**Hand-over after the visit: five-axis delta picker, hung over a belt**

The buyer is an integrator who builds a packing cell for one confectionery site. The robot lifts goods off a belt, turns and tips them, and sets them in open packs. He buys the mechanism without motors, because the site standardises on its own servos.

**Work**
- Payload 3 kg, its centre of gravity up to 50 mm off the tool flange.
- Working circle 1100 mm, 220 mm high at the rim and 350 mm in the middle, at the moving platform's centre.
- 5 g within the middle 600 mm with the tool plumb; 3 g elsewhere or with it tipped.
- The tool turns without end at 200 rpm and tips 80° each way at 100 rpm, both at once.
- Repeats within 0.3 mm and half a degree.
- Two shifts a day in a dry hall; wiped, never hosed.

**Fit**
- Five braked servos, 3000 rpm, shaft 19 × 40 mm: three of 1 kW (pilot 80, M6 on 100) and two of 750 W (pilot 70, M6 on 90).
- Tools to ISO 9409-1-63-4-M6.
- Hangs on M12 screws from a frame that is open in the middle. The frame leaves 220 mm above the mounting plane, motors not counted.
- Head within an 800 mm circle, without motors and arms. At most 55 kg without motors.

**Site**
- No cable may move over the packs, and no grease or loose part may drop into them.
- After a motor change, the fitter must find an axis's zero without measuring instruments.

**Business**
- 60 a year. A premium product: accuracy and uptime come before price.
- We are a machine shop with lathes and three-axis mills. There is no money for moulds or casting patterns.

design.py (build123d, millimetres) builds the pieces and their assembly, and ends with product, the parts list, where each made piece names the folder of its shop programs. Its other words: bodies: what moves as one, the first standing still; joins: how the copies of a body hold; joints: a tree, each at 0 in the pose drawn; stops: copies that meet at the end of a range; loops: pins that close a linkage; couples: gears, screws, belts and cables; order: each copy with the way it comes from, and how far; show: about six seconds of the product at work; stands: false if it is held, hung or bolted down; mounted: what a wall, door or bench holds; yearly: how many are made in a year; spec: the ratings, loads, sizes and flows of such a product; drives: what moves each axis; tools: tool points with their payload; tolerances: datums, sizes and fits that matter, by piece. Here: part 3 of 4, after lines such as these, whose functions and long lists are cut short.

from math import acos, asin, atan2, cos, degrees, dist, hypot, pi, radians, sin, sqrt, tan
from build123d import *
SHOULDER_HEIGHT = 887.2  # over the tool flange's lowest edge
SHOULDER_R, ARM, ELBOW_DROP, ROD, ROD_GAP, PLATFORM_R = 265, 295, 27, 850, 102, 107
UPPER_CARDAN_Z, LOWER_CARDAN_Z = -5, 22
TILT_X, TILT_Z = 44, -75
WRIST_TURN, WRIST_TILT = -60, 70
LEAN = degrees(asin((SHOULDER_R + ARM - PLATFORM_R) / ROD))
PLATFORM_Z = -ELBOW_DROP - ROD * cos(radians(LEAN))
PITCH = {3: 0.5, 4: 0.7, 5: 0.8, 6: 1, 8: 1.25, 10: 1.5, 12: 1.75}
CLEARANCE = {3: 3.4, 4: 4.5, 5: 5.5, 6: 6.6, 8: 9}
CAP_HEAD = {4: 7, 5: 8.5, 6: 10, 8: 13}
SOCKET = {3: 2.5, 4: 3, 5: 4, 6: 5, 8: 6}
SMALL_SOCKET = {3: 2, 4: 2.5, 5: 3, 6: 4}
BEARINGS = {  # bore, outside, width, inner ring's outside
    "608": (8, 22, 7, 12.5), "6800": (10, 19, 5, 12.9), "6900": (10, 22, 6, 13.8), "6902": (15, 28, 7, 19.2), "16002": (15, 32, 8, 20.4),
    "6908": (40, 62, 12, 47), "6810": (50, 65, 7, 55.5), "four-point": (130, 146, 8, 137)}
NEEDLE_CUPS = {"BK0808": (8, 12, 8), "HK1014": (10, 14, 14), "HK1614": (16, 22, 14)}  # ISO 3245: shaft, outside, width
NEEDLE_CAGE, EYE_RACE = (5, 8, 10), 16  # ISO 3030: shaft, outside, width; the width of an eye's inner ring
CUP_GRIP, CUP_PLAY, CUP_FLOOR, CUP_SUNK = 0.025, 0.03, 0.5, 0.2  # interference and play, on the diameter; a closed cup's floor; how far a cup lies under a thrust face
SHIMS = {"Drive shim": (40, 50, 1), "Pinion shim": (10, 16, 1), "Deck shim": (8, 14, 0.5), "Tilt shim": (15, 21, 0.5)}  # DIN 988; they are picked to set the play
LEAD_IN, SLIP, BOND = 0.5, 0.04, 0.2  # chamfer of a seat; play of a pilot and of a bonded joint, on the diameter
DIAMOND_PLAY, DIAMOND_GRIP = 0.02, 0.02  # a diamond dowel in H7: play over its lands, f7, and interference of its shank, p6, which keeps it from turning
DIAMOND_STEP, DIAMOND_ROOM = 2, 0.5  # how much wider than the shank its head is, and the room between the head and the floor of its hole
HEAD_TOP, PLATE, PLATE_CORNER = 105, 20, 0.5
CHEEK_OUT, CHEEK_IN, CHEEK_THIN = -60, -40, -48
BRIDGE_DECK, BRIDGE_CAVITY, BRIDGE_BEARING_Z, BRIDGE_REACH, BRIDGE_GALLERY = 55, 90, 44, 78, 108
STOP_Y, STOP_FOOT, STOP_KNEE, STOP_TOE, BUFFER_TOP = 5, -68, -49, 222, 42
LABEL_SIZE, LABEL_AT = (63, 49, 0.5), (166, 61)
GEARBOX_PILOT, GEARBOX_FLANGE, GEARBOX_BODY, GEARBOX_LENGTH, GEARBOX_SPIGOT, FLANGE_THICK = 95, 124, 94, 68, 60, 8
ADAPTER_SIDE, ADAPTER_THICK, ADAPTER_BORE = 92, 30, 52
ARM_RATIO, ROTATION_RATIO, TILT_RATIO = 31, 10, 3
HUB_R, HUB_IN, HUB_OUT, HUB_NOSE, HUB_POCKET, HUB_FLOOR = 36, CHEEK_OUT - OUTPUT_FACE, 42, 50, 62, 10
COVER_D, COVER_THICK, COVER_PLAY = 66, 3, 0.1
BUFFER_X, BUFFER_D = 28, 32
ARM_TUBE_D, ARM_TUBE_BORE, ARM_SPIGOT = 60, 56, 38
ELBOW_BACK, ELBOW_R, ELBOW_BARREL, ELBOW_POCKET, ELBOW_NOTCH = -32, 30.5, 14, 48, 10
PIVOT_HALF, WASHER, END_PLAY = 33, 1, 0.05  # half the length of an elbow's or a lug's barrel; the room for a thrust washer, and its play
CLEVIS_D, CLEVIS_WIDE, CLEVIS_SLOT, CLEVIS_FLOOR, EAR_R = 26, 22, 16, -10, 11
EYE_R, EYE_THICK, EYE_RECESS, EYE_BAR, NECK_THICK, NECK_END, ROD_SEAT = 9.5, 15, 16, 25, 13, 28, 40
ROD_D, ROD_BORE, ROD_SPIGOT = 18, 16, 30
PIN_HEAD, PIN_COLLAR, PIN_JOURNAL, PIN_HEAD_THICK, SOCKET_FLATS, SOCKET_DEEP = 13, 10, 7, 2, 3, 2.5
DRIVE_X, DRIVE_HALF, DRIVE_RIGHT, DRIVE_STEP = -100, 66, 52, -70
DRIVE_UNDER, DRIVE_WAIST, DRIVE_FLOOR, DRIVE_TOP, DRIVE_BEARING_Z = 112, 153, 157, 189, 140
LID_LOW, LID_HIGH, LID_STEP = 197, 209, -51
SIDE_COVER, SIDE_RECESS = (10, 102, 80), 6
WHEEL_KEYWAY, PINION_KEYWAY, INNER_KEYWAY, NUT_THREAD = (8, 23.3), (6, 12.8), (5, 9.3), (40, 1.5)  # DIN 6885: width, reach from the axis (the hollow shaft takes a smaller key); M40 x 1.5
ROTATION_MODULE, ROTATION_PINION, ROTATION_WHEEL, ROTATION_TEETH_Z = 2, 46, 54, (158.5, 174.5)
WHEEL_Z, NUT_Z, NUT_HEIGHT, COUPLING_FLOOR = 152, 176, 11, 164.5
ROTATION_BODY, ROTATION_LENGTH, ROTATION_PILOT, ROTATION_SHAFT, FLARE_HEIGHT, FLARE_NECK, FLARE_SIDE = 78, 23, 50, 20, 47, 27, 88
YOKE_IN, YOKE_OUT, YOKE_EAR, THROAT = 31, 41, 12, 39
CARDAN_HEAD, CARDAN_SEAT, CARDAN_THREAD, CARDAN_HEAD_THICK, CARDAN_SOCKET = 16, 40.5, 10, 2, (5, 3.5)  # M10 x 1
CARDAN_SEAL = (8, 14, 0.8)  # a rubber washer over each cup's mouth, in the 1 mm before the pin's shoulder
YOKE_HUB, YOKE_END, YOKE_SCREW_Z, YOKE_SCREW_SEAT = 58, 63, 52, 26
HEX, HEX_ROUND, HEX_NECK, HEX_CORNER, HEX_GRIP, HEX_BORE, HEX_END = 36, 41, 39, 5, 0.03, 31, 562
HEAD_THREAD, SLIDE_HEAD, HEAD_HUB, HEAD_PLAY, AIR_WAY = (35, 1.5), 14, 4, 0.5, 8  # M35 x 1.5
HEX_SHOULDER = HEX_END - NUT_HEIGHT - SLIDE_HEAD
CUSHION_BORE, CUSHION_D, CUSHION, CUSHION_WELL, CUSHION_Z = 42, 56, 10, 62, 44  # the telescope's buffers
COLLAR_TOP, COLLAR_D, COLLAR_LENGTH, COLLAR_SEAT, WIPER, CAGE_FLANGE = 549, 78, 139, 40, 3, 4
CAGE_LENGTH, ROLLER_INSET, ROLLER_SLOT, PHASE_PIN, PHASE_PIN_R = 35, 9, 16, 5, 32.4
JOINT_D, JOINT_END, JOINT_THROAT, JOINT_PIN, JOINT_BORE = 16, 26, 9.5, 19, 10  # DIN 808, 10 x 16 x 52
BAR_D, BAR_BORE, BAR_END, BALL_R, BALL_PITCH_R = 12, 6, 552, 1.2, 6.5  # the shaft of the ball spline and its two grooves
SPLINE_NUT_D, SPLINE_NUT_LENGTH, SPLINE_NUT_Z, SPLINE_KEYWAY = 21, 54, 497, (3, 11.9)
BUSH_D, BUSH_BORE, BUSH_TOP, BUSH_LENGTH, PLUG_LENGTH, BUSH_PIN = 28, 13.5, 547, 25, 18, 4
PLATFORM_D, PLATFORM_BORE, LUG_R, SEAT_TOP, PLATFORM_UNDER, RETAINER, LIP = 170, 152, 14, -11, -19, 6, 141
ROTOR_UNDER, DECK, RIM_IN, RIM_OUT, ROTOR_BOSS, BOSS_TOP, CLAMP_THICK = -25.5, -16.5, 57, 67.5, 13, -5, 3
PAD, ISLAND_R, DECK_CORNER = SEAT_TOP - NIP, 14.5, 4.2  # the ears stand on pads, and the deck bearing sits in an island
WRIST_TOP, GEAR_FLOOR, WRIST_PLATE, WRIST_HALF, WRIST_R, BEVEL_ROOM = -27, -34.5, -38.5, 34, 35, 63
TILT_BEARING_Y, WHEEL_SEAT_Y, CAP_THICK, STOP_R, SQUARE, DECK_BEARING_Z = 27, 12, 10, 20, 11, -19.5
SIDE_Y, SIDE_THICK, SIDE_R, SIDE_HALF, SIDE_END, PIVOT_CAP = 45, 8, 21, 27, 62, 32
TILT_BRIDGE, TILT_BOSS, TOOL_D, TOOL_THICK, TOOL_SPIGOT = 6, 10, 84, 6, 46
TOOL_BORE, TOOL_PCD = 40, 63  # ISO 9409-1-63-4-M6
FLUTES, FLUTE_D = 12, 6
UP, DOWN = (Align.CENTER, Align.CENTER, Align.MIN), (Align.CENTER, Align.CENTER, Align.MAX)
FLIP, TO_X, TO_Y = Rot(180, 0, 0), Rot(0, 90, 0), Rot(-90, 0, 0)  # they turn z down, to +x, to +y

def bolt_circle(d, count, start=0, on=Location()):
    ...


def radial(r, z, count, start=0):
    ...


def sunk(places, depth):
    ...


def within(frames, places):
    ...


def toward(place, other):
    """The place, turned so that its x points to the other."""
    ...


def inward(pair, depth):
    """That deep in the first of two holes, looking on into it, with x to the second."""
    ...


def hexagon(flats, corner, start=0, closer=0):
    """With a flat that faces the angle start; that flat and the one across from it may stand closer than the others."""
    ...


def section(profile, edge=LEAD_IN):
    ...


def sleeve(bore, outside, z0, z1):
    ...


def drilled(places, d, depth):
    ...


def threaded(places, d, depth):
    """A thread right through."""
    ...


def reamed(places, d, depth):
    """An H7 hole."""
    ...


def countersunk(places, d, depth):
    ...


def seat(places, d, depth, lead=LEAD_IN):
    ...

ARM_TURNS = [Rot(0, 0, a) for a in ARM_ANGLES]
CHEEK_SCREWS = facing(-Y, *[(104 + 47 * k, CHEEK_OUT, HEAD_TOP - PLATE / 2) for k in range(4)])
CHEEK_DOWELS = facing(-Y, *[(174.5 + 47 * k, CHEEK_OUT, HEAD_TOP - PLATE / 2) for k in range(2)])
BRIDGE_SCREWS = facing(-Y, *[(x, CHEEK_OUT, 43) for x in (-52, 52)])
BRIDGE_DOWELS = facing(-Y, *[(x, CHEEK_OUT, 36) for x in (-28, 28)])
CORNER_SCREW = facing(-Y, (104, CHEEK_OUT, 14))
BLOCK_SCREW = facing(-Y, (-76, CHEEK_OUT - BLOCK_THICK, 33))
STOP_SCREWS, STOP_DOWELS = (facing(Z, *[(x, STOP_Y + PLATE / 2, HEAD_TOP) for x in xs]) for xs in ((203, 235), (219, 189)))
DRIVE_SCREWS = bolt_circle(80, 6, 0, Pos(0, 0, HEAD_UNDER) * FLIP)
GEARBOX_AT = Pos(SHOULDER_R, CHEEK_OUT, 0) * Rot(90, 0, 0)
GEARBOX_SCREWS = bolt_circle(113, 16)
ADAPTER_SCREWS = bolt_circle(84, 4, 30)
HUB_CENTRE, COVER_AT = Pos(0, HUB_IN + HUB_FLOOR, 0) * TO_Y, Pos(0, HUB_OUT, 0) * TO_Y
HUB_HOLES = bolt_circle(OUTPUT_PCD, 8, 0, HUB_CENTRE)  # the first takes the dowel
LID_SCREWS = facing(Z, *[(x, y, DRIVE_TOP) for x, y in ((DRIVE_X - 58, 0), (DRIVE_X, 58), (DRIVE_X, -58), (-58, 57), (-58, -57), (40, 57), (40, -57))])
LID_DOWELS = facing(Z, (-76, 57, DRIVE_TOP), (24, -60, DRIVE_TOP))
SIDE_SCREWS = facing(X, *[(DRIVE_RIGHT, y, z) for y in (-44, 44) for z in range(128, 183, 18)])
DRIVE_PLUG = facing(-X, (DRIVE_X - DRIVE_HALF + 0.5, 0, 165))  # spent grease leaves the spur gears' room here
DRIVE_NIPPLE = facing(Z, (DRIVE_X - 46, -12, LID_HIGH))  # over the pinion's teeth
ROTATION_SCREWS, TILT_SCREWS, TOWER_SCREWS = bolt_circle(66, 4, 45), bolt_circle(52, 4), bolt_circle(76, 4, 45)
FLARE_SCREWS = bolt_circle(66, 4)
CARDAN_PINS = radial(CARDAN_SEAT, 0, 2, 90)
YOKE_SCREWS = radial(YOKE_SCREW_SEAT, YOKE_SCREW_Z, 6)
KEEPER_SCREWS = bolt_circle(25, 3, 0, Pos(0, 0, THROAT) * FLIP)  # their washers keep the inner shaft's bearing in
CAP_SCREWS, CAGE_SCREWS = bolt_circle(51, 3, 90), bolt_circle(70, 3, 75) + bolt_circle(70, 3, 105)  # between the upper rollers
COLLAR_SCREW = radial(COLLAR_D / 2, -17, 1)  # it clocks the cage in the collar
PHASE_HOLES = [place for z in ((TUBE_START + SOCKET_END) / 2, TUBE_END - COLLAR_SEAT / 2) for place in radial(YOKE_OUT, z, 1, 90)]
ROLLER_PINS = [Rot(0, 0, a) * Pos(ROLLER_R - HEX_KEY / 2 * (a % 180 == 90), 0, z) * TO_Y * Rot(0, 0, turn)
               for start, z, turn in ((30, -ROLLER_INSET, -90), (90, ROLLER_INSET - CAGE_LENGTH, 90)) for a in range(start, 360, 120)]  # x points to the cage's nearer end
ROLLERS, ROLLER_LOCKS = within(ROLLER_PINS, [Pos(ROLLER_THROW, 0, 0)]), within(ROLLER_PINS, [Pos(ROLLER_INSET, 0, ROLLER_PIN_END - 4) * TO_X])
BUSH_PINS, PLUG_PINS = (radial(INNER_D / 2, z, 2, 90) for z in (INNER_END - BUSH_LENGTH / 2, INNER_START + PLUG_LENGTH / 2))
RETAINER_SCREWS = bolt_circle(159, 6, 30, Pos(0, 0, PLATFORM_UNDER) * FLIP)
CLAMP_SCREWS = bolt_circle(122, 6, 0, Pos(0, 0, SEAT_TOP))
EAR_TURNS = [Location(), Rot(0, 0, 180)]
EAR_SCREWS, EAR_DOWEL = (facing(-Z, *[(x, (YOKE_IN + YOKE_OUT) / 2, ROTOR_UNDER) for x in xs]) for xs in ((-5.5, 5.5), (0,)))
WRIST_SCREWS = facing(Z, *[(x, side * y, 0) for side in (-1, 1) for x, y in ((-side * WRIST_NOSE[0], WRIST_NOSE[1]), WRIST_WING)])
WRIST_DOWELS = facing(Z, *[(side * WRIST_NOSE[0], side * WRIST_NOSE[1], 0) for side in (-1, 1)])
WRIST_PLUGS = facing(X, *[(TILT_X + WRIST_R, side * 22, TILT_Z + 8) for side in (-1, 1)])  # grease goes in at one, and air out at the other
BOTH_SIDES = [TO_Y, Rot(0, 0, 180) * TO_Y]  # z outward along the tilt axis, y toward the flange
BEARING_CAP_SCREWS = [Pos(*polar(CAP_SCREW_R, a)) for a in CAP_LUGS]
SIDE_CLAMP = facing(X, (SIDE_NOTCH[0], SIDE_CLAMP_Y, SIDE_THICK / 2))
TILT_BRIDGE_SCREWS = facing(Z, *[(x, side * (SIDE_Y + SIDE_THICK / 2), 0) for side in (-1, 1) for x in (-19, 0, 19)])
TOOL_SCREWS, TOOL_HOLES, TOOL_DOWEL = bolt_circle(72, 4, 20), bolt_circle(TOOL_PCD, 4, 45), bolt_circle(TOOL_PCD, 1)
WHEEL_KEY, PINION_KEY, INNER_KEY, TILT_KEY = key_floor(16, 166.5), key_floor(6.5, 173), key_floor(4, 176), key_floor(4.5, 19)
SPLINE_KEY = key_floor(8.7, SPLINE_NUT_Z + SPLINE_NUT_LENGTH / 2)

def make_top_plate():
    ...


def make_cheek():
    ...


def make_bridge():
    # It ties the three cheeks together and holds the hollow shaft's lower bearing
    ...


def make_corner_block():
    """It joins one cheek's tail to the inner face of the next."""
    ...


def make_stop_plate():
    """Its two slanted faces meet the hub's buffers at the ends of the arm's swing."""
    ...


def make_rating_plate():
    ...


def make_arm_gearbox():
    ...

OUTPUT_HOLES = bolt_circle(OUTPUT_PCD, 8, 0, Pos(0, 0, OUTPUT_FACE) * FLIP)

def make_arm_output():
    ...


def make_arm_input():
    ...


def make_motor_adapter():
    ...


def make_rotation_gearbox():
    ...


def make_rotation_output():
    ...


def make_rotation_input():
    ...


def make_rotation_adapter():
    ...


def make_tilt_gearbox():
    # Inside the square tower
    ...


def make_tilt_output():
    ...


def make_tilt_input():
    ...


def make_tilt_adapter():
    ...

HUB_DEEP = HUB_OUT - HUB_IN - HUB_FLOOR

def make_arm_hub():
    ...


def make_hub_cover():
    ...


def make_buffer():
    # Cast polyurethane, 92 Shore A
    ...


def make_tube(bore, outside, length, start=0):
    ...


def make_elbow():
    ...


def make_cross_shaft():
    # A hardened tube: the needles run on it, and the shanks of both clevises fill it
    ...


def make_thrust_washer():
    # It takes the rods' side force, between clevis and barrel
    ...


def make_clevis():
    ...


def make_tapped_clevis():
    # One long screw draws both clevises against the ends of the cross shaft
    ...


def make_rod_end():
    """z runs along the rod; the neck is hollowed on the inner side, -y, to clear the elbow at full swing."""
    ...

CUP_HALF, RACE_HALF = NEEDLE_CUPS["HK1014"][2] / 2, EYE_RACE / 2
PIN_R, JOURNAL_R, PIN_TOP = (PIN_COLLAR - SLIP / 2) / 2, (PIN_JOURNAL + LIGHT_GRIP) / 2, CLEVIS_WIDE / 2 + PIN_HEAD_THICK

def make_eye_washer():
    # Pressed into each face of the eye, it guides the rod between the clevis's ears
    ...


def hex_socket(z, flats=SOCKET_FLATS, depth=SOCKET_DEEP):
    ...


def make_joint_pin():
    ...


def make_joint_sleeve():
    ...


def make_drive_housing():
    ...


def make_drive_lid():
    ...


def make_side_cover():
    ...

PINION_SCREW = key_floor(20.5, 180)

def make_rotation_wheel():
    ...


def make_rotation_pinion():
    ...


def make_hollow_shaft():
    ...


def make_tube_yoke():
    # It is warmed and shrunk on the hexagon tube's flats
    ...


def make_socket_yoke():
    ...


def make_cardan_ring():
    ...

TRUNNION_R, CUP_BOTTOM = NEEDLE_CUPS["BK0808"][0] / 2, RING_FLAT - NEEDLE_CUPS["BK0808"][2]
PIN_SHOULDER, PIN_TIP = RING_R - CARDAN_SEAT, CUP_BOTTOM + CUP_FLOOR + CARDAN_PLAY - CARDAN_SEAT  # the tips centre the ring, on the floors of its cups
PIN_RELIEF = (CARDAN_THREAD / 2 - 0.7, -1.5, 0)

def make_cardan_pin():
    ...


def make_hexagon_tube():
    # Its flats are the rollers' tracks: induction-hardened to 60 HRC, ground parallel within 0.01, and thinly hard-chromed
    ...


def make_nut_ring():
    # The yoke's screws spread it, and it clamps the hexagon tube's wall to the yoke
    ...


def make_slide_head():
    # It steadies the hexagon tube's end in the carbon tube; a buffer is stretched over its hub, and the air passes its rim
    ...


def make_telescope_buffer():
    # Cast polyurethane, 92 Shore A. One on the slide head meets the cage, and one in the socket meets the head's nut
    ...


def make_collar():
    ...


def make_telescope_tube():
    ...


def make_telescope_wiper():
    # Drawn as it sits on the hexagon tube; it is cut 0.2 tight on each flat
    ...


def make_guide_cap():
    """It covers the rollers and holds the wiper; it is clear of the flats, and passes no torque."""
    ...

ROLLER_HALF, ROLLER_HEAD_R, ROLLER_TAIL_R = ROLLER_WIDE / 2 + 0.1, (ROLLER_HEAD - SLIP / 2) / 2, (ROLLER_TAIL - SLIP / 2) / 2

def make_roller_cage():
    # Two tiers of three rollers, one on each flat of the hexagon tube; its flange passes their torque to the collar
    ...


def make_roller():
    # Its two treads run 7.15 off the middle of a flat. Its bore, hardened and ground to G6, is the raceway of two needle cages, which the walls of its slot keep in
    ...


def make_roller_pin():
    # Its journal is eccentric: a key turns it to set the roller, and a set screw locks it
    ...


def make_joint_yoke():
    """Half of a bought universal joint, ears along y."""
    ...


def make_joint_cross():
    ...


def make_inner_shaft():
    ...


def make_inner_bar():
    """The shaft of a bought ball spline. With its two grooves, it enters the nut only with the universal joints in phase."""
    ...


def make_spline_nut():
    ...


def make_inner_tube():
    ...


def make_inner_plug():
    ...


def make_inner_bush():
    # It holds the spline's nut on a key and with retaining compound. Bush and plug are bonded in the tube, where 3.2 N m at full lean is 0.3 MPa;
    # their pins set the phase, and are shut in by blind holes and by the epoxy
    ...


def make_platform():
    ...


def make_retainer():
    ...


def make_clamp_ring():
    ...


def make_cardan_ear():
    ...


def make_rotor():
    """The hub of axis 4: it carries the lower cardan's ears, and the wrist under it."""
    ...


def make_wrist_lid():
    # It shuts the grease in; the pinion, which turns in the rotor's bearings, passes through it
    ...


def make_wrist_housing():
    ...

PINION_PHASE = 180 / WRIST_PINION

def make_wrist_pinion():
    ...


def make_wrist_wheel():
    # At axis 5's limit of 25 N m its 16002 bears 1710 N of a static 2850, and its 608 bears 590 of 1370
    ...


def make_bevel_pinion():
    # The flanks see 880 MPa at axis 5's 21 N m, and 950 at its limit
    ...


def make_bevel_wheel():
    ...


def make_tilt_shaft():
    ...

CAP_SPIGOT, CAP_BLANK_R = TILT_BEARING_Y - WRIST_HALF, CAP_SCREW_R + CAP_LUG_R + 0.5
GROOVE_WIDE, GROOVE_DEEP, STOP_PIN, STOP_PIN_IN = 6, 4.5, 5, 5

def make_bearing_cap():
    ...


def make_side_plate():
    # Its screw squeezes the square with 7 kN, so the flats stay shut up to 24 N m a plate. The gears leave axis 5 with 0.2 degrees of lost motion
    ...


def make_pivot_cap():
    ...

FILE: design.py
def make_tilt_bridge():
    """z runs toward the tool."""
    top = Pos(0, 0, TILT_BOSS)
    with BuildPart() as p:
        Box(2 * SIDE_HALF, 2 * (SIDE_Y + SIDE_THICK), TILT_BRIDGE, align=UP)
        Cylinder(TOOL_D / 2, TILT_BOSS, align=UP)
        with Locations(*bolt_circle(TOOL_D + FLUTE_D / 2, FLUTES, 180 / FLUTES, top)):
            Cylinder(FLUTE_D / 2, TILT_BOSS - TILT_BRIDGE, align=DOWN, mode=Mode.SUBTRACT)
        seat([top], TOOL_SPIGOT, TILT_BOSS)
        countersunk(sunk(TILT_BRIDGE_SCREWS, -TILT_BRIDGE), 3, TILT_BRIDGE)
        threaded(within([top], TOOL_SCREWS), 4, TILT_BOSS)
        drilled(within([top], TOOL_HOLES + TOOL_DOWEL), CLEARANCE[6], TILT_BOSS)
    return p.part


TOOL_FLANGE = [(TOOL_BORE / 2, -3), ((TOOL_SPIGOT - SLIP) / 2, -3), ((TOOL_SPIGOT - SLIP) / 2, 0), (TOOL_D / 2, 0), (TOOL_D / 2, TOOL_THICK), (TOOL_BORE / 2, TOOL_THICK)]


def make_tool_flange():
    with BuildPart() as p:
        revolve(section(TOOL_FLANGE), Axis.Z)
        countersunk(sunk(TOOL_SCREWS, -TOOL_THICK), 4, TOOL_THICK)
        threaded(sunk(TOOL_HOLES, -TOOL_THICK), 6, TOOL_THICK)
        reamed(sunk(TOOL_DOWEL, -TOOL_THICK), 6, TOOL_THICK)
    return p.part


# ================================================================ Standard parts
def make_screw(standard, d, length):
    shank = [(0, -length), (d / 2, -length, 0.1 * d)]
    head, top, socket, depth = {
        "ISO4762": lambda: ([(d / 2, 0), (CAP_HEAD[d] / 2, 0), (CAP_HEAD[d] / 2, d, 0.1 * d)], d, SOCKET[d], 0.55 * d),
        "ISO10642": lambda: ([(d / 2, -0.62 * d), (1.12 * d, 0)], 0, SMALL_SOCKET[d], 0.44 * d),
        "ISO7380": lambda: ([(d / 2, 0), (0.95 * d, 0), (0.95 * d, 0.08 * d), (0.8 * d, 0.3 * d), (0.42 * d, 0.55 * d)], 0.55 * d, SMALL_SOCKET[d], 0.33 * d),
        "ISO4026": lambda: ([(d / 2, 0)], 0, d / 2, 0.5 * d)}[standard]()
    with BuildPart() as p:
        revolve(section([*shank, *head, (0, top)], 0), Axis.Z)
        hex_socket(top, socket, depth)
    return p.part


def make_dowel(d, length):
    with BuildPart() as p:
        revolve(section(sleeve(0, d, 0, length), 0.1 * d), Axis.Z)
    return p.part


def make_diamond_dowel(d, head, shank, length):
    # Its head is relieved to two lands on y: it locates across the line to its fellow, and gives along it
    land, waist, r, tip = head / 4, 0.6 * head, (d + DIAMOND_GRIP) / 2, (head - DIAMOND_PLAY) / 2
    with BuildPart() as p:
        with BuildSketch(Plane.XZ):
            Polygon((0, 0), (r - LEAD_IN, 0), (r, LEAD_IN), (r, shank), (tip, shank), (tip, length - LEAD_IN), (tip - LEAD_IN, length), (0, length), align=None)
        revolve(axis=Axis.Z)
        with BuildSketch(Plane.XY.offset(shank)):
            Circle(head)
            Polygon((waist / 2, 0), (land / 2, head / 2), (-land / 2, head / 2), (-waist / 2, 0), (-land / 2, -head / 2), (land / 2, -head / 2), mode=Mode.SUBTRACT)
        extrude(amount=length - shank, mode=Mode.SUBTRACT)
    return p.part


def make_standoff():
    with BuildPart() as p:
        extrude(hexagon(5.5, 0), HUB_DEEP)
        Cylinder(1.5, 6, align=DOWN)
        drilled([Pos(0, 0, HUB_DEEP)], 3, 6)
    return p.part


def make_spring_pin(length=JOINT_D):
    with BuildPart() as p:
        revolve(section(sleeve(1.8, 3, -length / 2, length / 2), 0.2), Axis.Z)
        Box(0.36, 3, length, align=(Align.CENTER, Align.MAX, Align.CENTER), mode=Mode.SUBTRACT)
    return p.part


def make_key(width, height, length):
    with BuildPart() as p:
        with BuildSketch():
            SlotOverall(length, width)
        extrude(amount=height)
    return p.part


def make_inner_ring(size):
    bore, _, width, land = BEARINGS[size]
    with BuildPart() as p:
        revolve(section([(bore / 2, 0, 0.2), (land / 2, 0), (land / 2, width), (bore / 2, width, 0.2)], 0), Axis.Z)
    return p.part


def make_outer_ring(size):
    """With the balls and the seals, which lie below its faces."""
    bore, outside, width, land = BEARINGS[size]
    lip, face = land / 2 + 0.1, outside / 2 - (outside - bore) / 10
    with BuildPart() as p:
        revolve(section([(lip, 0.2), (face, 0.2), (face, 0), (outside / 2, 0, 0.3), (outside / 2, width, 0.3), (face, width), (face, width - 0.2), (lip, width - 0.2)], 0), Axis.Z)
    return p.part


def make_needle_cup(size):
    shaft, outside, width = NEEDLE_CUPS[size]
    race, lip = (shaft + CUP_PLAY) / 2, shaft / 2 + 0.3
    foot = [(race, CUP_FLOOR), (0, CUP_FLOOR), (0, 0)] if size.startswith("BK") else [(race, 0.5), (lip, 0)]
    with BuildPart() as p:
        revolve(section([*foot, (outside / 2, 0, 0.4), (outside / 2, width, 0.4), (lip, width), (race, width - 0.5)], 0), Axis.Z)
    return p.part


def make_needle_cage():
    shaft, outside, width = NEEDLE_CAGE
    with BuildPart() as p:
        revolve(section(sleeve(shaft + CUP_PLAY, outside, 0, width), 0.4), Axis.Z)
    return p.part


def make_eye_race():
    with BuildPart() as p:
        revolve(section(sleeve(PIN_JOURNAL, NEEDLE_CUPS["HK1014"][0], -RACE_HALF, RACE_HALF), 0.2), Axis.Z)
    return p.part


def make_shaft_seal(shaft, outside):
    lip, case = shaft / 2, outside / 2
    with BuildPart() as p:
        revolve(section([(lip + 1, 0), (case, 0), (case, 7, 0.5), (case - 1.2, 7), (case - 1.2, 1.5), (lip + 2, 1.5), (lip + 2, 6), (lip + 0.7, 6), (lip, 4.8), (lip + 1, 2.5)], 0), Axis.Z)
    return p.part


def make_grease_nipple():
    with BuildPart() as p:
        revolve(section([(0, -5.5), (3, -5.5, 0.6), (3, 3), (2.45, 4.4), (2.45, 5.8), (3.25, 6.8), (3.25, 7.9), (1.6, 10.5), (0, 10.5)], 0), Axis.Z)
        extrude(hexagon(7, 0), 3)
        drilled([Pos(0, 0, 3)], 2.5, 8.5)
    return p.part


def make_lock_nut(d, outside):
    with BuildPart() as p:
        revolve(section([(d / 2, 0, 0), (d / 2 + 5, 0), (outside / 2, 2.3), (outside / 2, NUT_HEIGHT), (d / 2, NUT_HEIGHT, 0)]), Axis.Z)
        with PolarLocations(outside / 2, 4):
            Box(5, 6, NUT_HEIGHT, align=UP, mode=Mode.SUBTRACT)
    return p.part


# ================================================================ Where everything stands
HEAD = Pos(0, 0, SHOULDER_HEIGHT)
ARMS = within([HEAD], ARM_TURNS)
SHOULDERS = within(ARMS, [Pos(SHOULDER_R, 0, 0)])
GEARBOXES = within(ARMS, [GEARBOX_AT])
PLATFORM = HEAD * Pos(0, 0, PLATFORM_Z)
PIVOTS = within(SHOULDERS, [Pos(ARM, 0, -ELBOW_DROP) * Rot(0, LEAN, 0)]) + within(bolt_circle(2 * PLATFORM_R, 3, 0, PLATFORM), [Rot(0, LEAN, 0)])  # three elbows, three lugs
PIVOT_ENDS = within(PIVOTS, BOTH_SIDES)
CLEVISES = sunk(PIVOT_ENDS, -ROD_GAP / 2)
PIN_AXES = within(PIVOTS, [Pos(0, side * ROD_GAP / 2, 0) * TO_X for side in (1, -1)])
ROD_ENDS = [end * Rot(90, 0, 0) * Rot(0, 180 * (k < 6), 0) for k, end in enumerate(CLEVISES)]
UPPER, LOWER = HEAD * Pos(0, 0, UPPER_CARDAN_Z), PLATFORM * Pos(0, 0, LOWER_CARDAN_Z)
QUARTER = Rot(0, 0, 90)
HANGING, STANDING = UPPER * FLIP * QUARTER, LOWER * QUARTER  # the telescopes' upper and lower members

YOKES = [UPPER, HANGING, STANDING, LOWER * FLIP]
COLLAR_AT = LOWER * Pos(0, 0, COLLAR_TOP)
CAGE_AT, SLIDE_HEAD_AT = COLLAR_AT * Pos(0, 0, -WIPER), HANGING * Pos(0, 0, HEX_SHOULDER)
ROTATION_AT, TOWER_AT = HEAD * Pos(DRIVE_X, 0, LID_HIGH) * QUARTER, HEAD * Pos(0, 0, LID_LOW) * QUARTER
PINION_AT = HEAD * Pos(DRIVE_X, 0, 0) * Rot(0, 0, 180 / ROTATION_PINION)
WRIST = PLATFORM * Rot(0, 0, WRIST_TURN)
BEVEL_AT = WRIST * Pos(TILT_X, 0, TILT_Z)
TILT = BEVEL_AT * Rot(0, -WRIST_TILT, 0)
CAPS = sunk(within([BEVEL_AT], BOTH_SIDES), -WRIST_HALF)
SIDES = sunk(within([TILT], BOTH_SIDES), -SIDE_Y)
TILT_BRIDGE_AT = TILT * FLIP * Pos(0, 0, SIDE_END)
TOOL = TILT_BRIDGE_AT * Pos(0, 0, TILT_BOSS)

PIVOT_BEARINGS, THRUST_WASHERS = sunk(PIVOT_ENDS, NEEDLE_CUPS["HK1614"][2] + CUP_SUNK - PIVOT_HALF), sunk(PIVOT_ENDS, -PIVOT_HALF - END_PLAY)
EYE_WASHERS = sunk(within(PIN_AXES, [Location(), FLIP]), -CUP_HALF)
CARDAN_BEARINGS = within(YOKES, radial(CUP_BOTTOM, 0, 2, 90))
CARDAN_SEALS = sunk(CARDAN_BEARINGS, -NEEDLE_CUPS["BK0808"][2])
ROLLER_BEARINGS = within(within([CAGE_AT], ROLLERS), [Location(), FLIP])
SHAFT_BEARINGS, PINION_BEARING = [UPPER * Pos(0, 0, THROAT), PLATFORM * Pos(0, 0, BOSS_TOP) * FLIP], PLATFORM * Pos(0, 0, ROTOR_UNDER)
TILT_BEARINGS = sunk(CAPS, -CAP_SPIGOT)
BRIDGE_BEARING, DRIVE_BEARING = HEAD * Pos(0, 0, BRIDGE_BEARING_Z), HEAD * Pos(0, 0, DRIVE_BEARING_Z)
PLATFORM_BEARING, DECK_BEARING, WHEEL_BEARING = PLATFORM * Pos(0, 0, PLATFORM_UNDER), WRIST * Pos(TILT_X, 0, DECK_BEARING_Z), WRIST * Pos(TILT_X, 0, GEAR_FLOOR) * FLIP
KEEPER_WASHER = (3.2, 9, 0.8)
BUSH_PIN_PLACES = sunk(within([STANDING], BUSH_PINS + PLUG_PINS), BUSH_PIN / 2)
PHASE_PIN_PLACES = sunk(within([LOWER], PHASE_HOLES), YOKE_OUT - PHASE_PIN_R - PHASE_PIN / 2)

STEEL_SCREWS = ("Stop screw", "Hub screw", "Clevis screw", "Side clamp screw")  # class 10.9; the others are stainless A2-70
SCREWS = {  # standard, thread, length, places; all go in with medium thread locker, as do the cardan pins
    "Drive screw": ("ISO4762", 6, 35, within([HEAD], DRIVE_SCREWS)),
    "Cheek screw": ("ISO10642", 6, 35, within(ARMS, CHEEK_SCREWS)),
    "Bridge screw": ("ISO4762", 6, 16, sunk(within(ARMS, BRIDGE_SCREWS), 6.5)),
    "Corner screw": ("ISO10642", 6, 25, within(ARMS, CORNER_SCREW)),
    "Block screw": ("ISO4762", 6, 20, sunk(within(ARMS, BLOCK_SCREW), 6.5)),
    "Stop screw": ("ISO4762", 8, 30, sunk(within(ARMS, STOP_SCREWS), 9)),
    "Gearbox screw": ("ISO4762", 5, 20, sunk(within(GEARBOXES, GEARBOX_SCREWS), -FLANGE_THICK)),
    "Adapter screw": ("ISO4762", 5, 30, sunk(within(GEARBOXES, ADAPTER_SCREWS), 12 - GEARBOX_LENGTH - ADAPTER_THICK)),
    "Hub screw": ("ISO4762", 6, 20, within(SHOULDERS, HUB_HOLES[1:])),
    "Hub cover screw": ("ISO10642", 3, 8, sunk(within(SHOULDERS, [COVER_AT]), -COVER_THICK)),
    "Clevis screw": ("ISO10642", 5, 60, sunk(CLEVISES[::2], -CLEVIS_FLOOR)),
    "Joint screw": ("ISO10642", 3, 10, within(PIN_AXES, [FLIP * Pos(0, 0, PIN_TOP)])),
    "Long lid screw": ("ISO4762", 6, 30, sunk(within([HEAD], LID_SCREWS[:5]), DRIVE_TOP - LID_HIGH)),
    "Short lid screw": ("ISO4762", 6, 20, sunk(within([HEAD], LID_SCREWS[5:]), DRIVE_TOP - LID_LOW)),
    "Side cover screw": ("ISO7380", 4, 16, sunk(within([HEAD], SIDE_SCREWS), -SIDE_COVER[0])),
    "Drive plug": ("ISO7380", 6, 10, within([HEAD], DRIVE_PLUG)),
    "Rotation gearbox screw": ("ISO10642", 5, 30, [s * FLIP for s in sunk(within([ROTATION_AT], ROTATION_SCREWS), LID_HIGH - DRIVE_TOP)]),
    "Tilt gearbox screw": ("ISO10642", 5, 16, [s * FLIP for s in sunk(within([TOWER_AT], TILT_SCREWS), LID_LOW - DRIVE_TOP)]),
    "Tower screw": ("ISO4762", 5, 16, [s * FLIP for s in sunk(within([TOWER_AT], TOWER_SCREWS), LID_LOW - DRIVE_TOP)]),
    "Flare screw": ("ISO4762", 5, 30, sunk(within([ROTATION_AT], FLARE_SCREWS), -ROTATION_LENGTH - 20)),
    "Pinion screw": ("ISO4026", 6, 8, [PINION_AT * PINION_SCREW]),
    "Keeper screw": ("ISO7380", 3, 8, sunk(within([UPPER], KEEPER_SCREWS), -KEEPER_WASHER[2])),
    "Yoke screw": ("ISO4762", 6, 16, within([HANGING], YOKE_SCREWS)),
    "Guide cap screw": ("ISO10642", 3, 8, within([COLLAR_AT], CAP_SCREWS)),
    "Cage screw": ("ISO10642", 3, 12, within([CAGE_AT], CAGE_SCREWS)),
    "Collar screw": ("ISO7380", 3, 12, within([COLLAR_AT], COLLAR_SCREW)),
    "Roller lock": ("ISO4026", 3, 5, sunk(within([CAGE_AT], ROLLER_LOCKS), ROLLER_INSET - ROLLER_HEAD_R - 5)),
    "Retainer screw": ("ISO10642", 4, 12, sunk(within([PLATFORM], RETAINER_SCREWS), -RETAINER)),
    "Clamp ring screw": ("ISO10642", 3, 8, sunk(within([PLATFORM], CLAMP_SCREWS), -CLAMP_THICK)),
    "Ear screw": ("ISO10642", 4, 25, within([PLATFORM], within(EAR_TURNS, EAR_SCREWS))),
    "Wrist screw": ("ISO10642", 4, 16, sunk(within([WRIST], WRIST_SCREWS), -DECK)),
    "Wrist plug": ("ISO7380", 4, 6, within([WRIST], WRIST_PLUGS)),
    "Bearing cap screw": ("ISO10642", 3, 16, sunk(within(CAPS, BEARING_CAP_SCREWS), -CAP_THICK)),
    "Side clamp screw": ("ISO4762", 4, 25, within(SIDES, SIDE_CLAMP)),
    "Pivot cap screw": ("ISO10642", 4, 12, sunk(SIDES, -SIDE_THICK - 3)),
    "Tilt bridge screw": ("ISO10642", 3, 12, sunk(within([TILT_BRIDGE_AT], TILT_BRIDGE_SCREWS), -TILT_BRIDGE)),
    "Tool flange screw": ("ISO10642", 4, 12, sunk(within([TOOL], TOOL_SCREWS), -TOOL_THICK))}
DOWELS = {  # diameter, length, places of the lower end
    "Cheek dowel": (8, 30, sunk(within(ARMS, CHEEK_DOWELS[1:]), 30)),
    "Bridge dowel": (4, 20, sunk(within(ARMS, BRIDGE_DOWELS[1:]), 20)),
    "Stop plate dowel": (6, 24, sunk(within(ARMS, STOP_DOWELS[1:]), PLATE + 10)),
    "Lid dowel": (5, 16, sunk(within([HEAD], LID_DOWELS[1:]), 8)),
    "Ear dowel": (3, 10, within([PLATFORM * Pos(0, 0, PAD - ROTOR_UNDER - 5)], [d * FLIP for d in within(EAR_TURNS, EAR_DOWEL)])),
    "Wrist dowel": (4, 12, sunk(within([WRIST], WRIST_DOWELS), 5.5 - WRIST_TOP)),
    "Stop pin": (STOP_PIN, 10, within(SIDES, [Pos(0, STOP_R, STOP_PIN_IN) * FLIP]))}


def headed(d, shank, places):
    """A diamond dowel whose shank goes into a through hole and whose head stands on those places, shut in a blind one."""
    return d, d + DIAMOND_STEP, shank, shank + d, sunk(places, shank)


DIAMOND_DOWELS = {  # diameters of shank and head, lengths of shank and whole, places of the shank's end; each works with a round dowel or a pilot, and goes in with its lands across the line to it
    "Cheek diamond dowel": headed(8, PLATE, within(ARMS, inward(CHEEK_DOWELS, PLATE))),
    "Bridge diamond dowel": headed(4, CHEEK_THIN - CHEEK_OUT, within(ARMS, inward(BRIDGE_DOWELS, CHEEK_THIN - CHEEK_OUT))),
    "Stop plate diamond dowel": headed(6, 14, within(ARMS, inward(STOP_DOWELS, PLATE))),
    "Hub dowel": (6, 6, 6, 16, sunk(within(SHOULDERS, [toward(HUB_HOLES[0], HUB_CENTRE)]), 16)),
    "Lid diamond dowel": headed(5, 10, within([HEAD], inward(LID_DOWELS, 0)))}
FASTENERS = {**SCREWS, **DOWELS, **DIAMOND_DOWELS}
KEYS = {  # width, height, length, place
    "Wheel key": (8, 7, 18, HEAD * WHEEL_KEY), "Pinion key": (6, 6, 20, PINION_AT * PINION_KEY),
    "Inner key": (5, 5, 16, HEAD * INNER_KEY), "Tilt key": (5, 5, 12, TILT * TO_Y * TILT_KEY), "Spline key": (3, 3, 15, STANDING * SPLINE_KEY)}
SPRING_PINS = within(YOKES, [Pos(0, 0, JOINT_PIN) * TO_X])


def put(piece, places):
    return [place * piece for place in places]


def screws(name):
    return put(make_screw(*SCREWS[name][:3]), SCREWS[name][3])


def dowels(name):
    return put(make_dowel(*DOWELS[name][:2]), DOWELS[name][2])


def diamond_dowels(name):
    return put(make_diamond_dowel(*DIAMOND_DOWELS[name][:4]), DIAMOND_DOWELS[name][4])


def key(name):
    return KEYS[name][3] * make_key(*KEYS[name][:3])


if __name__ == "__main__":
    assembly = Compound(children=[
        HEAD * make_top_plate(),  # Top plate-1
        *put(make_cheek(), ARMS),  # Cheek
        HEAD * make_bridge(),  # Bridge-1
        *put(make_corner_block(), ARMS),  # Corner block
        *put(make_stop_plate(), ARMS),  # Stop plate
        HEAD * Pos(LABEL_AT[0], CHEEK_OUT, LABEL_AT[1]) * Rot(90, 0, 0) * make_rating_plate(),  # Rating plate-1
        *put(make_arm_gearbox(), GEARBOXES),  # Arm gearbox
        *put(make_arm_output(), GEARBOXES),  # Arm gearbox output
        *put(make_arm_input(), GEARBOXES),  # Arm gearbox input
        *put(make_motor_adapter(), sunk(GEARBOXES, -GEARBOX_LENGTH)),  # Motor adapter
        *put(make_arm_hub(), SHOULDERS),  # Arm hub
        *put(make_hub_cover(), within(SHOULDERS, [COVER_AT])),  # Hub cover
        *put(make_standoff(), within(SHOULDERS, [HUB_CENTRE])),  # Standoff
        *put(make_buffer(), within(SHOULDERS, [Pos(BUFFER_X, STOP_Y + PLATE / 2, 0) * side * Pos(0, 0, HUB_R) for side in (Location(), FLIP)])),  # Buffer
        *put(make_tube(ARM_TUBE_BORE, ARM_TUBE_D, ARM + ELBOW_BACK - HUB_NOSE), within(SHOULDERS, [Pos(HUB_NOSE, 0, 0) * TO_X])),  # Arm tube
        *put(make_elbow(), within(SHOULDERS, [Pos(ARM, 0, 0)])),  # Elbow
        *put(make_cross_shaft(), PIVOT_ENDS[::2]),  # Cross shaft
        *put(make_needle_cup("HK1614"), PIVOT_BEARINGS),  # Pivot bearing
        *put(make_thrust_washer(), THRUST_WASHERS),  # Thrust washer
        *put(make_clevis(), CLEVISES[::2]),  # Clevis
        *put(make_tapped_clevis(), CLEVISES[1::2]),  # Tapped clevis
        *put(make_rod_end(), ROD_ENDS),  # Rod end
        *put(make_tube(ROD_BORE, ROD_D, ROD - 2 * ROD_SEAT), sunk(ROD_ENDS[6:], -ROD_SEAT)),  # Rod tube
        *put(make_needle_cup("HK1014"), sunk(PIN_AXES, CUP_HALF)),  # Eye bearing outer
        *put(make_eye_race(), PIN_AXES),  # Eye bearing inner
        *put(make_eye_washer(), EYE_WASHERS),  # Eye washer
        *put(make_joint_pin(), PIN_AXES),  # Joint pin
        *put(make_joint_sleeve(), within(PIN_AXES, [FLIP])),  # Joint sleeve
        HEAD * make_drive_housing(),  # Drive housing-1
        HEAD * make_drive_lid(),  # Drive lid-1
        HEAD * DRIVE_NIPPLE[0] * make_grease_nipple(),  # Grease nipple-1
        HEAD * make_side_cover(),  # Side cover-1
        ROTATION_AT * make_rotation_gearbox(),  # Rotation gearbox-1
        PINION_AT * make_rotation_output(),  # Rotation gearbox output-1
        ROTATION_AT * make_rotation_input(),  # Rotation gearbox input-1
        ROTATION_AT * Pos(0, 0, ROTATION_LENGTH) * make_rotation_adapter(),  # Rotation adapter-1
        TOWER_AT * make_tilt_gearbox(),  # Tilt gearbox-1
        HEAD * make_tilt_output(),  # Tilt gearbox output-1
        TOWER_AT * make_tilt_input(),  # Tilt gearbox input-1
        TOWER_AT * make_tilt_adapter(),  # Tilt adapter-1
        PINION_AT * make_rotation_pinion(),  # Rotation pinion-1
        HEAD * make_rotation_wheel(),  # Rotation wheel-1
        HEAD * Pos(0, 0, NUT_Z) * make_lock_nut(NUT_THREAD[0], 58),  # Lock nut-1
        UPPER * make_hollow_shaft(),  # Hollow shaft-1
        BRIDGE_BEARING * make_outer_ring("6810"),  # Bridge bearing outer-1
        BRIDGE_BEARING * make_inner_ring("6810"),  # Bridge bearing inner-1
        DRIVE_BEARING * make_outer_ring("6908"),  # Drive bearing outer-1
        DRIVE_BEARING * make_inner_ring("6908"),  # Drive bearing inner-1
        DRIVE_BEARING * FLIP * make_tube(*SHIMS["Drive shim"]),  # Drive shim-1
        *put(make_cardan_ring(), [UPPER, LOWER]),  # Cardan ring
        *put(make_needle_cup("BK0808"), CARDAN_BEARINGS),  # Cardan bearing
        *put(make_tube(*CARDAN_SEAL), CARDAN_SEALS),  # Cardan seal
        *put(make_cardan_pin(), within(YOKES, CARDAN_PINS)),  # Cardan pin
        HANGING * make_tube_yoke(),  # Tube yoke-1
        HANGING * make_hexagon_tube(),  # Hexagon tube-1
        HANGING * Pos(0, 0, YOKE_SCREW_Z) * Rot(0, 0, 30) * make_nut_ring(),  # Nut ring-1
        SLIDE_HEAD_AT * make_slide_head(),  # Slide head-1
        SLIDE_HEAD_AT * Pos(0, 0, SLIDE_HEAD) * make_lock_nut(HEAD_THREAD[0], 52),  # Slide head nut-1
        *put(make_telescope_buffer(), [SLIDE_HEAD_AT * Pos(0, 0, HEAD_HUB) * FLIP, LOWER * Pos(0, 0, CUSHION_Z)]),  # Telescope buffer
        COLLAR_AT * make_guide_cap(),  # Guide cap-1
        CAGE_AT * make_telescope_wiper(),  # Telescope wiper-1
        CAGE_AT * make_roller_cage(),  # Roller cage-1
        *put(make_roller(), within([CAGE_AT], ROLLERS)),  # Roller
        *put(make_needle_cage(), ROLLER_BEARINGS),  # Roller bearing
        *put(make_roller_pin(), within([CAGE_AT], ROLLER_PINS)),  # Roller pin
        COLLAR_AT * make_collar(),  # Collar-1
        LOWER * make_telescope_tube(),  # Telescope tube-1
        *put(make_spring_pin(PHASE_PIN), PHASE_PIN_PLACES),  # Phase pin
        STANDING * make_socket_yoke(),  # Socket yoke-1
        UPPER * make_inner_shaft(),  # Inner shaft-1
        *put(make_outer_ring("6800"), SHAFT_BEARINGS),  # Shaft bearing outer
        *put(make_inner_ring("6800"), SHAFT_BEARINGS),  # Shaft bearing inner
        *put(make_tube(*KEEPER_WASHER), within([UPPER], KEEPER_SCREWS)),  # Keeper washer
        *put(make_joint_yoke(), YOKES),  # Universal joint yoke
        *put(make_joint_cross(), [UPPER, LOWER]),  # Universal joint cross
        *put(make_spring_pin(), SPRING_PINS),  # Spring pin
        HANGING * make_inner_bar(),  # Inner bar-1
        STANDING * make_spline_nut(),  # Spline nut-1
        STANDING * make_inner_bush(),  # Inner bush-1
        *put(make_spring_pin(BUSH_PIN), BUSH_PIN_PLACES),  # Bush pin
        STANDING * make_inner_tube(),  # Inner tube-1
        STANDING * make_inner_plug(),  # Inner plug-1
        PLATFORM * make_platform(),  # Platform-1
        PLATFORM_BEARING * make_outer_ring("four-point"),  # Platform bearing outer-1
        PLATFORM_BEARING * make_inner_ring("four-point"),  # Platform bearing inner-1
        PLATFORM * make_retainer(),  # Retainer-1
        PLATFORM * make_rotor(),  # Rotor-1
        *put(make_cardan_ear(), within([PLATFORM], EAR_TURNS)),  # Cardan ear
        PLATFORM * make_clamp_ring(),  # Clamp ring-1
        PLATFORM * Pos(0, 0, BOSS_TOP) * make_tube(*SHIMS["Pinion shim"]),  # Pinion shim-1
        PINION_BEARING * make_outer_ring("6900"),  # Pinion bearing outer-1
        PINION_BEARING * make_inner_ring("6900"),  # Pinion bearing inner-1
        PLATFORM * Rot(0, 0, PINION_PHASE) * make_wrist_pinion(),  # Wrist pinion-1
        WRIST * Pos(TILT_X, 0, 0) * make_wrist_wheel(),  # Wrist wheel-1
        DECK_BEARING * make_outer_ring("608"),  # Deck bearing outer-1
        DECK_BEARING * make_inner_ring("608"),  # Deck bearing inner-1
        DECK_BEARING * FLIP * make_tube(*SHIMS["Deck shim"]),  # Deck shim-1
        WHEEL_BEARING * make_outer_ring("16002"),  # Wheel bearing outer-1
        WHEEL_BEARING * make_inner_ring("16002"),  # Wheel bearing inner-1
        WRIST * make_wrist_lid(),  # Wrist lid-1
        WRIST * make_wrist_housing(),  # Wrist housing-1
        BEVEL_AT * make_bevel_pinion(),  # Bevel pinion-1
        TILT * TO_Y * make_bevel_wheel(),  # Bevel wheel-1
        TILT * TO_Y * make_tilt_shaft(),  # Tilt shaft-1
        *put(make_bearing_cap(), CAPS),  # Bearing cap
        *put(make_outer_ring("6902"), TILT_BEARINGS),  # Tilt bearing outer
        *put(make_inner_ring("6902"), TILT_BEARINGS),  # Tilt bearing inner
        *put(make_tube(*SHIMS["Tilt shim"]), within(TILT_BEARINGS, [FLIP])),  # Tilt shim
        *put(make_shaft_seal(15, 26), within(CAPS, [Pos(0, 0, CAP_THICK) * FLIP])),  # Shaft seal
        *put(make_side_plate(), SIDES),  # Side plate
        *put(make_pivot_cap(), sunk(SIDES, -SIDE_THICK)),  # Pivot cap
        TILT_BRIDGE_AT * make_tilt_bridge(),  # Tilt bridge-1
        TOOL * make_tool_flange(),  # Tool flange-1
        key("Wheel key"),  # Wheel key-1
        key("Pinion key"),  # Pinion key-1
        key("Inner key"),  # Inner key-1
        key("Tilt key"),  # Tilt key-1
        key("Spline key"),  # Spline key-1
        *dowels("Cheek dowel"),  # Cheek dowel
        *dowels("Bridge dowel"),  # Bridge dowel
        *dowels("Stop plate dowel"),  # Stop plate dowel
        *dowels("Lid dowel"),  # Lid dowel
        *dowels("Ear dowel"),  # Ear dowel
        *dowels("Wrist dowel"),  # Wrist dowel
        *dowels("Stop pin"),  # Stop pin
        *diamond_dowels("Cheek diamond dowel"),  # Cheek diamond dowel
        *diamond_dowels("Bridge diamond dowel"),  # Bridge diamond dowel
        *diamond_dowels("Stop plate diamond dowel"),  # Stop plate diamond dowel
        *diamond_dowels("Hub dowel"),  # Hub dowel
        *diamond_dowels("Lid diamond dowel"),  # Lid diamond dowel
        *screws("Drive screw"),  # Drive screw
        *screws("Cheek screw"),  # Cheek screw
        *screws("Bridge screw"),  # Bridge screw
        *screws("Corner screw"),  # Corner screw
        *screws("Block screw"),  # Block screw
        *screws("Stop screw"),  # Stop screw
        *screws("Gearbox screw"),  # Gearbox screw
        *screws("Adapter screw"),  # Adapter screw
        *screws("Hub screw"),  # Hub screw
        *screws("Hub cover screw"),  # Hub cover screw
        *screws("Clevis screw"),  # Clevis screw
        *screws("Joint screw"),  # Joint screw
        *screws("Long lid screw"),  # Long lid screw
        *screws("Short lid screw"),  # Short lid screw
        *screws("Side cover screw"),  # Side cover screw
        *screws("Drive plug"),  # Drive plug
        *screws("Rotation gearbox screw"),  # Rotation gearbox screw
        *screws("Tilt gearbox screw"),  # Tilt gearbox screw
        *screws("Tower screw"),  # Tower screw
        *screws("Flare screw"),  # Flare screw
        *screws("Pinion screw"),  # Pinion screw
        *screws("Keeper screw"),  # Keeper screw
        *screws("Yoke screw"),  # Yoke screw
        *screws("Guide cap screw"),  # Guide cap screw
        *screws("Cage screw"),  # Cage screw
        *screws("Collar screw"),  # Collar screw
        *screws("Roller lock"),  # Roller lock
        *screws("Retainer screw"),  # Retainer screw
        *screws("Clamp ring screw"),  # Clamp ring screw
        *screws("Ear screw"),  # Ear screw
        *screws("Wrist screw"),  # Wrist screw
        *screws("Wrist plug"),  # Wrist plug
        *screws("Bearing cap screw"),  # Bearing cap screw
        *screws("Side clamp screw"),  # Side clamp screw
        *screws("Pivot cap screw"),  # Pivot cap screw
        *screws("Tilt bridge screw"),  # Tilt bridge screw
        *screws("Tool flange screw"),  # Tool flange screw
    ])


# ================================================================ The product
def of(name, *numbers):
    return [f"{name}-{n}" for n in numbers or (1,)]


def share(name, k, each=1):
    """The copies that the k-th of several like groups has."""
    return of(name, *range(k * each + 1, k * each + each + 1))


def every(*names):
    return [copy for name in names for copy in share(name, 0, len(FASTENERS[name][-1]))]


def first(*names):
    return [f"{name}-1" for name in names]


def point(place):
    return [round(v, 4) for v in place.position]


def way(place, sign=1):
    return [round(sign * v, 6) for v in Plane(place).z_dir]


def made(material, finish, *names):
    return {name: {"folder": name.lower().replace(" ", "_"), "material": material, "finish": finish} for name in names}


def bought(what, material, finish, grams, **more):
    return {"bought": what, "material": material, "finish": finish, "grams": grams, **more}


def thread(male, d, pitch, place, length):
    return {"male": male, "d": d, "pitch": pitch, "from": point(place), "to": point(place * Pos(0, 0, -length))}


def nuts(places, d, length):
    return [thread(False, d, PITCH[d], place, length) for place in places]


def gearbox(name, what, grams, threads, output_threads=()):
    return {name: bought(what, "steel", "#1c1c1e paint", grams[0], threads=threads), f"{name} output": bought(what, "steel", "bright steel", grams[1], threads=list(output_threads)),
            f"{name} input": bought(what, "steel", "#77787a paint", grams[2])}


def rings(name, what, grams=()):
    return {f"{name} {ring}": bought(what, "bearing steel", "ground steel", grams[k]) if grams else {"bought": what} for k, ring in enumerate(("outer", "inner"))}


def needle_cup(what, size, grams, seals=""):
    return bought(f"{what} needle bearing {size}{seals}, " + " x ".join(map(str, NEEDLE_CUPS[size])), "bearing steel", "bright steel", grams)


def lock_nut(size, d, pitch, grams):
    return bought(f"slotted bearing nut with its own lock, {size}, M{d} x {pitch}", "steel", "bright steel", grams, threads=[thread(False, d, pitch, Pos(0, 0, NUT_HEIGHT), NUT_HEIGHT)])


AL, STRONG_AL, STAINLESS, GEAR_STEEL = "aluminium 6061-T6", "aluminium 7075-T6", "stainless steel 303", "case-hardening steel 16MnCr5"
CLEAR, BLACK, RED, DARK = "anodised aluminium", "#1c1c1e anodised aluminium", "#b45558 anodised aluminium", "#55565a anodised aluminium"
CARBON, PHOSPHATED, MATT_CHROME = "#4f514c plastic", "#6c6a78 steel", "#cfd0cc steel"
ARM_GEARBOX = f"planetary flange gearbox, high-torque version, {ARM_RATIO}:1, 180 N m, 315 N m peak, 525 N m emergency stop, 1 arcmin, sealed, clamp hub 19"
UNIVERSAL_JOINT = "precision universal joint DIN 808 W, 10 x 16 x 52, 45 deg at work, forks free to 52, needle bearings, sealed and greased for life"
BALL_SPLINE = f"ball spline slide {BAR_D}, two grooves, long nut {SPLINE_NUT_D} x {SPLINE_NUT_LENGTH}, 22 N m, lightly preloaded, sealed and self-lubricating, hollow shaft 60 HRC, ordered with its stub"
pieces = {
    **made(AL, CLEAR, "Top plate", "Cheek", "Bridge", "Corner block", "Stop plate", "Motor adapter", "Arm hub", "Hub cover", "Elbow", "Inner tube"),
    **made(AL, BLACK, "Drive housing", "Drive lid", "Side cover", "Rotation adapter", "Tilt adapter", "Collar", "Wrist housing", "Bearing cap"),
    **made(AL, RED, "Platform", "Retainer"),
    **made(STRONG_AL, CLEAR, "Hollow shaft", "Tube yoke", "Inner bush"),
    **made(STRONG_AL, BLACK, "Rod end", "Roller cage", "Socket yoke", "Side plate", "Tilt bridge"),
    **made(STRONG_AL, DARK, "Cardan ring", "Cardan ear"),
    **made(STRONG_AL, RED, "Rotor", "Clamp ring"),
    **made("aluminium 5052-H32", BLACK, "Rating plate", "Wrist lid"),
    **made(STAINLESS, "stainless steel", "Joint pin", "Joint sleeve", "Nut ring", "Inner shaft", "Inner plug", "Pivot cap", "Tool flange"),
    **made("bearing steel 100Cr6", MATT_CHROME, "Hexagon tube"),
    **made("alloy steel 42CrMo4", PHOSPHATED, "Clevis", "Tapped clevis"),
    **made(GEAR_STEEL, PHOSPHATED, "Cardan pin"),
    **made(GEAR_STEEL, "ground steel", "Rotation pinion", "Rotation wheel", "Wrist pinion", "Wrist wheel", "Tilt shaft", "Cross shaft", "Roller", "Roller pin"),
    **made("acetal (POM)", "black plastic", "Guide cap", "Slide head", "Thrust washer", "Eye washer"),
    **made("TPU", "#8c1016 plastic", "Buffer", "Telescope buffer"),

    **gearbox("Arm gearbox", ARM_GEARBOX, (2500, 1350, 250), nuts(sunk(ADAPTER_SCREWS, -GEARBOX_LENGTH), 5, 15), nuts(OUTPUT_HOLES[1:], 6, 13)),
    **gearbox("Rotation gearbox", f"planetary gearbox 80, {ROTATION_RATIO}:1, 40 N m, keyed shaft 20, clamp hub 19", (850, 420, 170),
              nuts([s * FLIP for s in ROTATION_SCREWS] + sunk(FLARE_SCREWS, -ROTATION_LENGTH), 5, 13)),
    **gearbox("Tilt gearbox", f"planetary gearbox 60, {TILT_RATIO}:1, 20 N m, keyed shaft 14, clamp hub 19", (600, 300, 130), nuts([s * FLIP for s in TILT_SCREWS], 5, 11)),
    "Arm tube": bought("woven carbon tube 60 x 56, cut to 213", "carbon fibre composite", CARBON, 120),
    "Rod tube": bought("carbon tube 18 x 16, lengthwise fibre under a woven skin, 120 GPa, cut to 770", "carbon fibre composite", CARBON, 64),
    "Telescope tube": bought("woven carbon tube 68 x 64, cut to 401, with two holes of 3 in line", "carbon fibre composite", CARBON, 258),
    "Pivot bearing": needle_cup("sealed drawn cup", "HK1614", 13, "-RS"), "Eye bearing outer": needle_cup("sealed drawn cup", "HK1014", 4.6, "-2RS"),
    "Eye bearing inner": bought(f"inner ring IR {PIN_JOURNAL} x 10 x {EYE_RACE}, hardened and ground", "bearing steel", "ground steel", 4.8),
    "Cardan bearing": needle_cup("closed", "BK0808", 3), "Roller bearing": bought("needle roller and cage assembly K " + " x ".join(map(str, NEEDLE_CAGE)), "bearing steel", "ground steel", 0.9),
    **rings("Shaft bearing", "BEARING 6800"), **rings("Pinion bearing", "BEARING 6900"), **rings("Deck bearing", "BEARING 608"), **rings("Tilt bearing", "BEARING 6902"),  # all sealed, 2RS
    **rings("Wheel bearing", "ball bearing 16002-2Z, 15 x 32 x 8, 2.85 kN static", (17, 9)),
    **rings("Bridge bearing", "sealed ball bearing 6810-2RS, 50 x 65 x 7", (30, 22)), **rings("Drive bearing", "sealed ball bearing 6908-2RS, 40 x 62 x 12", (70, 42)),
    **rings("Platform bearing", "thin section bearing 130 x 146 x 8, four-point, sealed, 12 kN", (80, 70)),
    "Universal joint yoke": bought(UNIVERSAL_JOINT, "steel", "#6a6b6e paint", 20),
    "Universal joint cross": bought(UNIVERSAL_JOINT, "steel", "bright steel", 4),
    "Inner bar": bought(BALL_SPLINE, "bearing steel", "ground steel", 350), "Spline nut": bought(BALL_SPLINE, "bearing steel", "ground steel", 80),
    "Bevel pinion": bought("stock bevel gear, module 2, 15 teeth, 1:2, hardened, ordered with its hub cut back, bore 12 and two flats", "steel", "blackened steel", 34),
    "Bevel wheel": bought("stock bevel gear, module 2, 30 teeth, 1:2, hardened, ordered with a keyway and its bore ground to 15 H5", "steel", "blackened steel", 138),
    "Grease nipple": bought("grease nipple M6, DIN 71412 A, straight", "steel", "zinc steel", 2.6, threads=[thread(True, 6, PITCH[6], Location(), 5.5)]),
    "Lock nut": lock_nut("KMK 8", *NUT_THREAD, 100), "Slide head nut": lock_nut("KMK 7", *HEAD_THREAD, 80),
    "Shaft seal": bought("rotary shaft seal 15 x 26 x 7, type A, nbr", "rubber", "black rubber", 5.5),
    "Cardan seal": bought("washer cut from nitrile rubber sheet, 14 x 0.8, bore 7.7 to stretch over a pin of 8", "rubber", "black rubber", 0.11),
    "Telescope wiper": bought("ring cut from nitrile rubber sheet, 45 x 1.5, with a hexagon hole 0.2 tight on each flat", "rubber", "black rubber", 0.9),
    **{name: bought(f"shim ring {d} x {outside} x {t}, steel, DIN 988", "steel", "bright steel", round((outside ** 2 - d ** 2) * t * 0.0062, 2)) for name, (d, outside, t) in SHIMS.items()},
    "Keeper washer": bought("large or penny washer ISO7093 M3, 9 x 0.8, zinc steel", "steel", "zinc steel", 0.35),
    "Standoff": bought(f"male-female hexagon standoff M3 x {HUB_DEEP} + 6, 5.5 across flats, brass", "brass", "brass", 15.5,
                       threads=[thread(True, 3, PITCH[3], Pos(0, 0, -0.75), 5.25), *nuts([Pos(0, 0, HUB_DEEP)], 3, 6)]),
    "Bush pin": bought(f"slotted spring pin ISO 8752 3 x {BUSH_PIN}, heavy duty", "spring steel", "oiled spring steel", 0.13, flexible=True),
    "Phase pin": bought(f"slotted spring pin ISO 8752 3 x {PHASE_PIN}, heavy duty", "spring steel", "oiled spring steel", 0.17, flexible=True),
    "Spring pin": bought("slotted spring pin ISO 8752 3 x 16, heavy duty, 6.32 kN", "spring steel", "oiled spring steel", 0.53, flexible=True),
    **{name: bought(f"parallel key DIN6885 A {w} x {h} x {n}, steel C45", "steel C45", "bright steel", round(w * h * n * 0.0072, 1)) for name, (w, h, n, _) in KEYS.items()},
    **{name: {"bought": f"ISO2338 {d}x{n}"} for name, (d, n, _) in DOWELS.items()},
    **{name: bought(f"diamond locating pin, hardened, shank {d} p6 x {shank}, head {head} f7 x {n - shank}", "steel", "ground steel", round(0.0062 * d * d * shank + 0.0033 * head * head * (n - shank), 1))
       for name, (d, head, shank, n, _) in DIAMOND_DOWELS.items()},
    **{name: {"bought": f"{standard} M{d}x{n}", "finish": "zinc steel" if name in STEEL_SCREWS else "stainless steel"} for name, (standard, d, n, _) in SCREWS.items()}}
pieces["Cardan pin"]["threads"] = [thread(True, CARDAN_THREAD, 1, Pos(0, 0, PIN_RELIEF[1]), PIN_RELIEF[1] - PIN_SHOULDER)]
pieces["Hexagon tube"]["threads"] = [thread(True, *HEAD_THREAD, Pos(0, 0, HEX_END), NUT_HEIGHT)]
for name, z, ears in (("Hollow shaft", 0, 2), ("Tube yoke", 0, 2), ("Socket yoke", 0, 2), ("Cardan ear", LOWER_CARDAN_Z, 1)):
    pieces[name]["threads"] = [thread(False, CARDAN_THREAD, 1, Pos(0, 0, z) * pin, CARDAN_SEAT - YOKE_IN) for pin in CARDAN_PINS[:ears]]


def shares(k, counts):
    return [copy for name, each in counts.items() for copy in share(name, k, each)]


def unit(name, k=0):
    return shares(k, {name: 1, f"{name} output": 1, f"{name} input": 1})


def cardan_side(k):
    return share("Cardan pin", k, 2)


def joint_half(k):
    return shares(k, {"Universal joint yoke": 1, "Spring pin": 1})


bodies = {
    "head": first("Top plate"),
    **{f"arm {k + 1}": shares(k, {"Arm hub": 1, "Arm gearbox output": 1, "Hub screw": 7, "Hub dowel": 1, "Hub cover": 1, "Standoff": 1, "Hub cover screw": 1,
                                  "Buffer": 2, "Arm tube": 1, "Elbow": 1, "Pivot bearing": 2}) for k in range(3)},
    **{f"input {k + 1}": share("Arm gearbox input", k) for k in range(3)},
    **{f"pivot {k + 1}": shares(k, {"Cross shaft": 1, "Thrust washer": 2, "Clevis": 1, "Tapped clevis": 1, "Clevis screw": 1,
                                    "Joint pin": 2, "Joint sleeve": 2, "Joint screw": 2, "Eye bearing inner": 2}) for k in range(6)},
    **{f"rod {k + 1}": share("Rod tube", k) + [c for end in (k, k + 6) for c in shares(end, {"Rod end": 1, "Eye bearing outer": 1, "Eye washer": 2})] for k in range(6)},
    "platform": first("Platform", "Platform bearing outer", "Retainer") + every("Retainer screw") + share("Pivot bearing", 1, 6),
    "wrist": first("Rotor", "Platform bearing inner", "Clamp ring", "Wrist lid", "Wrist housing", "Deck bearing outer", "Wheel bearing outer", "Pinion bearing outer") + ["Shaft bearing outer-2"] + cardan_side(3)
    + shares(0, {"Cardan ear": 2, "Bearing cap": 2, "Tilt bearing outer": 2, "Shaft seal": 2}) + every("Ear screw", "Ear dowel", "Clamp ring screw", "Wrist screw", "Wrist dowel", "Wrist plug", "Bearing cap screw"),
    "flange": first("Tool flange", "Tilt bridge", "Tilt shaft", "Bevel wheel", "Tilt key") + shares(0, {"Side plate": 2, "Pivot cap": 2, "Tilt bearing inner": 2, "Tilt shim": 2})
    + every("Stop pin", "Side clamp screw", "Pivot cap screw", "Tilt bridge screw", "Tool flange screw"),
    "wrist wheel": first("Wrist wheel", "Bevel pinion", "Deck bearing inner", "Deck shim", "Wheel bearing inner"),
    "wrist pinion": first("Wrist pinion", "Pinion shim", "Pinion bearing inner") + ["Shaft bearing inner-2"] + joint_half(3),
    "hollow shaft": first("Hollow shaft", "Rotation wheel", "Wheel key", "Lock nut", "Bridge bearing inner", "Drive bearing inner", "Drive shim", "Shaft bearing outer") + cardan_side(0)
    + share("Keeper washer", 0, 3) + every("Keeper screw"),
    "upper ring": first("Cardan ring") + share("Cardan bearing", 0, 4) + share("Cardan seal", 0, 4),
    "upper tube": first("Hexagon tube", "Tube yoke", "Nut ring", "Slide head", "Slide head nut", "Telescope buffer") + every("Yoke screw") + cardan_side(1),
    "lower tube": first("Telescope tube", "Collar", "Socket yoke", "Guide cap", "Telescope wiper", "Roller cage") + ["Telescope buffer-2"] + shares(0, {"Roller pin": 6, "Phase pin": 2}) + cardan_side(2)
    + every("Roller lock", "Guide cap screw", "Cage screw", "Collar screw"),
    "lower ring": ["Cardan ring-2"] + share("Cardan bearing", 1, 4) + share("Cardan seal", 1, 4),
    **{f"roller {k + 1}": shares(k, {"Roller": 1, "Roller bearing": 2}) for k in range(6)},
    "inner shaft": first("Inner shaft", "Inner key", "Tilt gearbox output", "Shaft bearing inner") + joint_half(0),
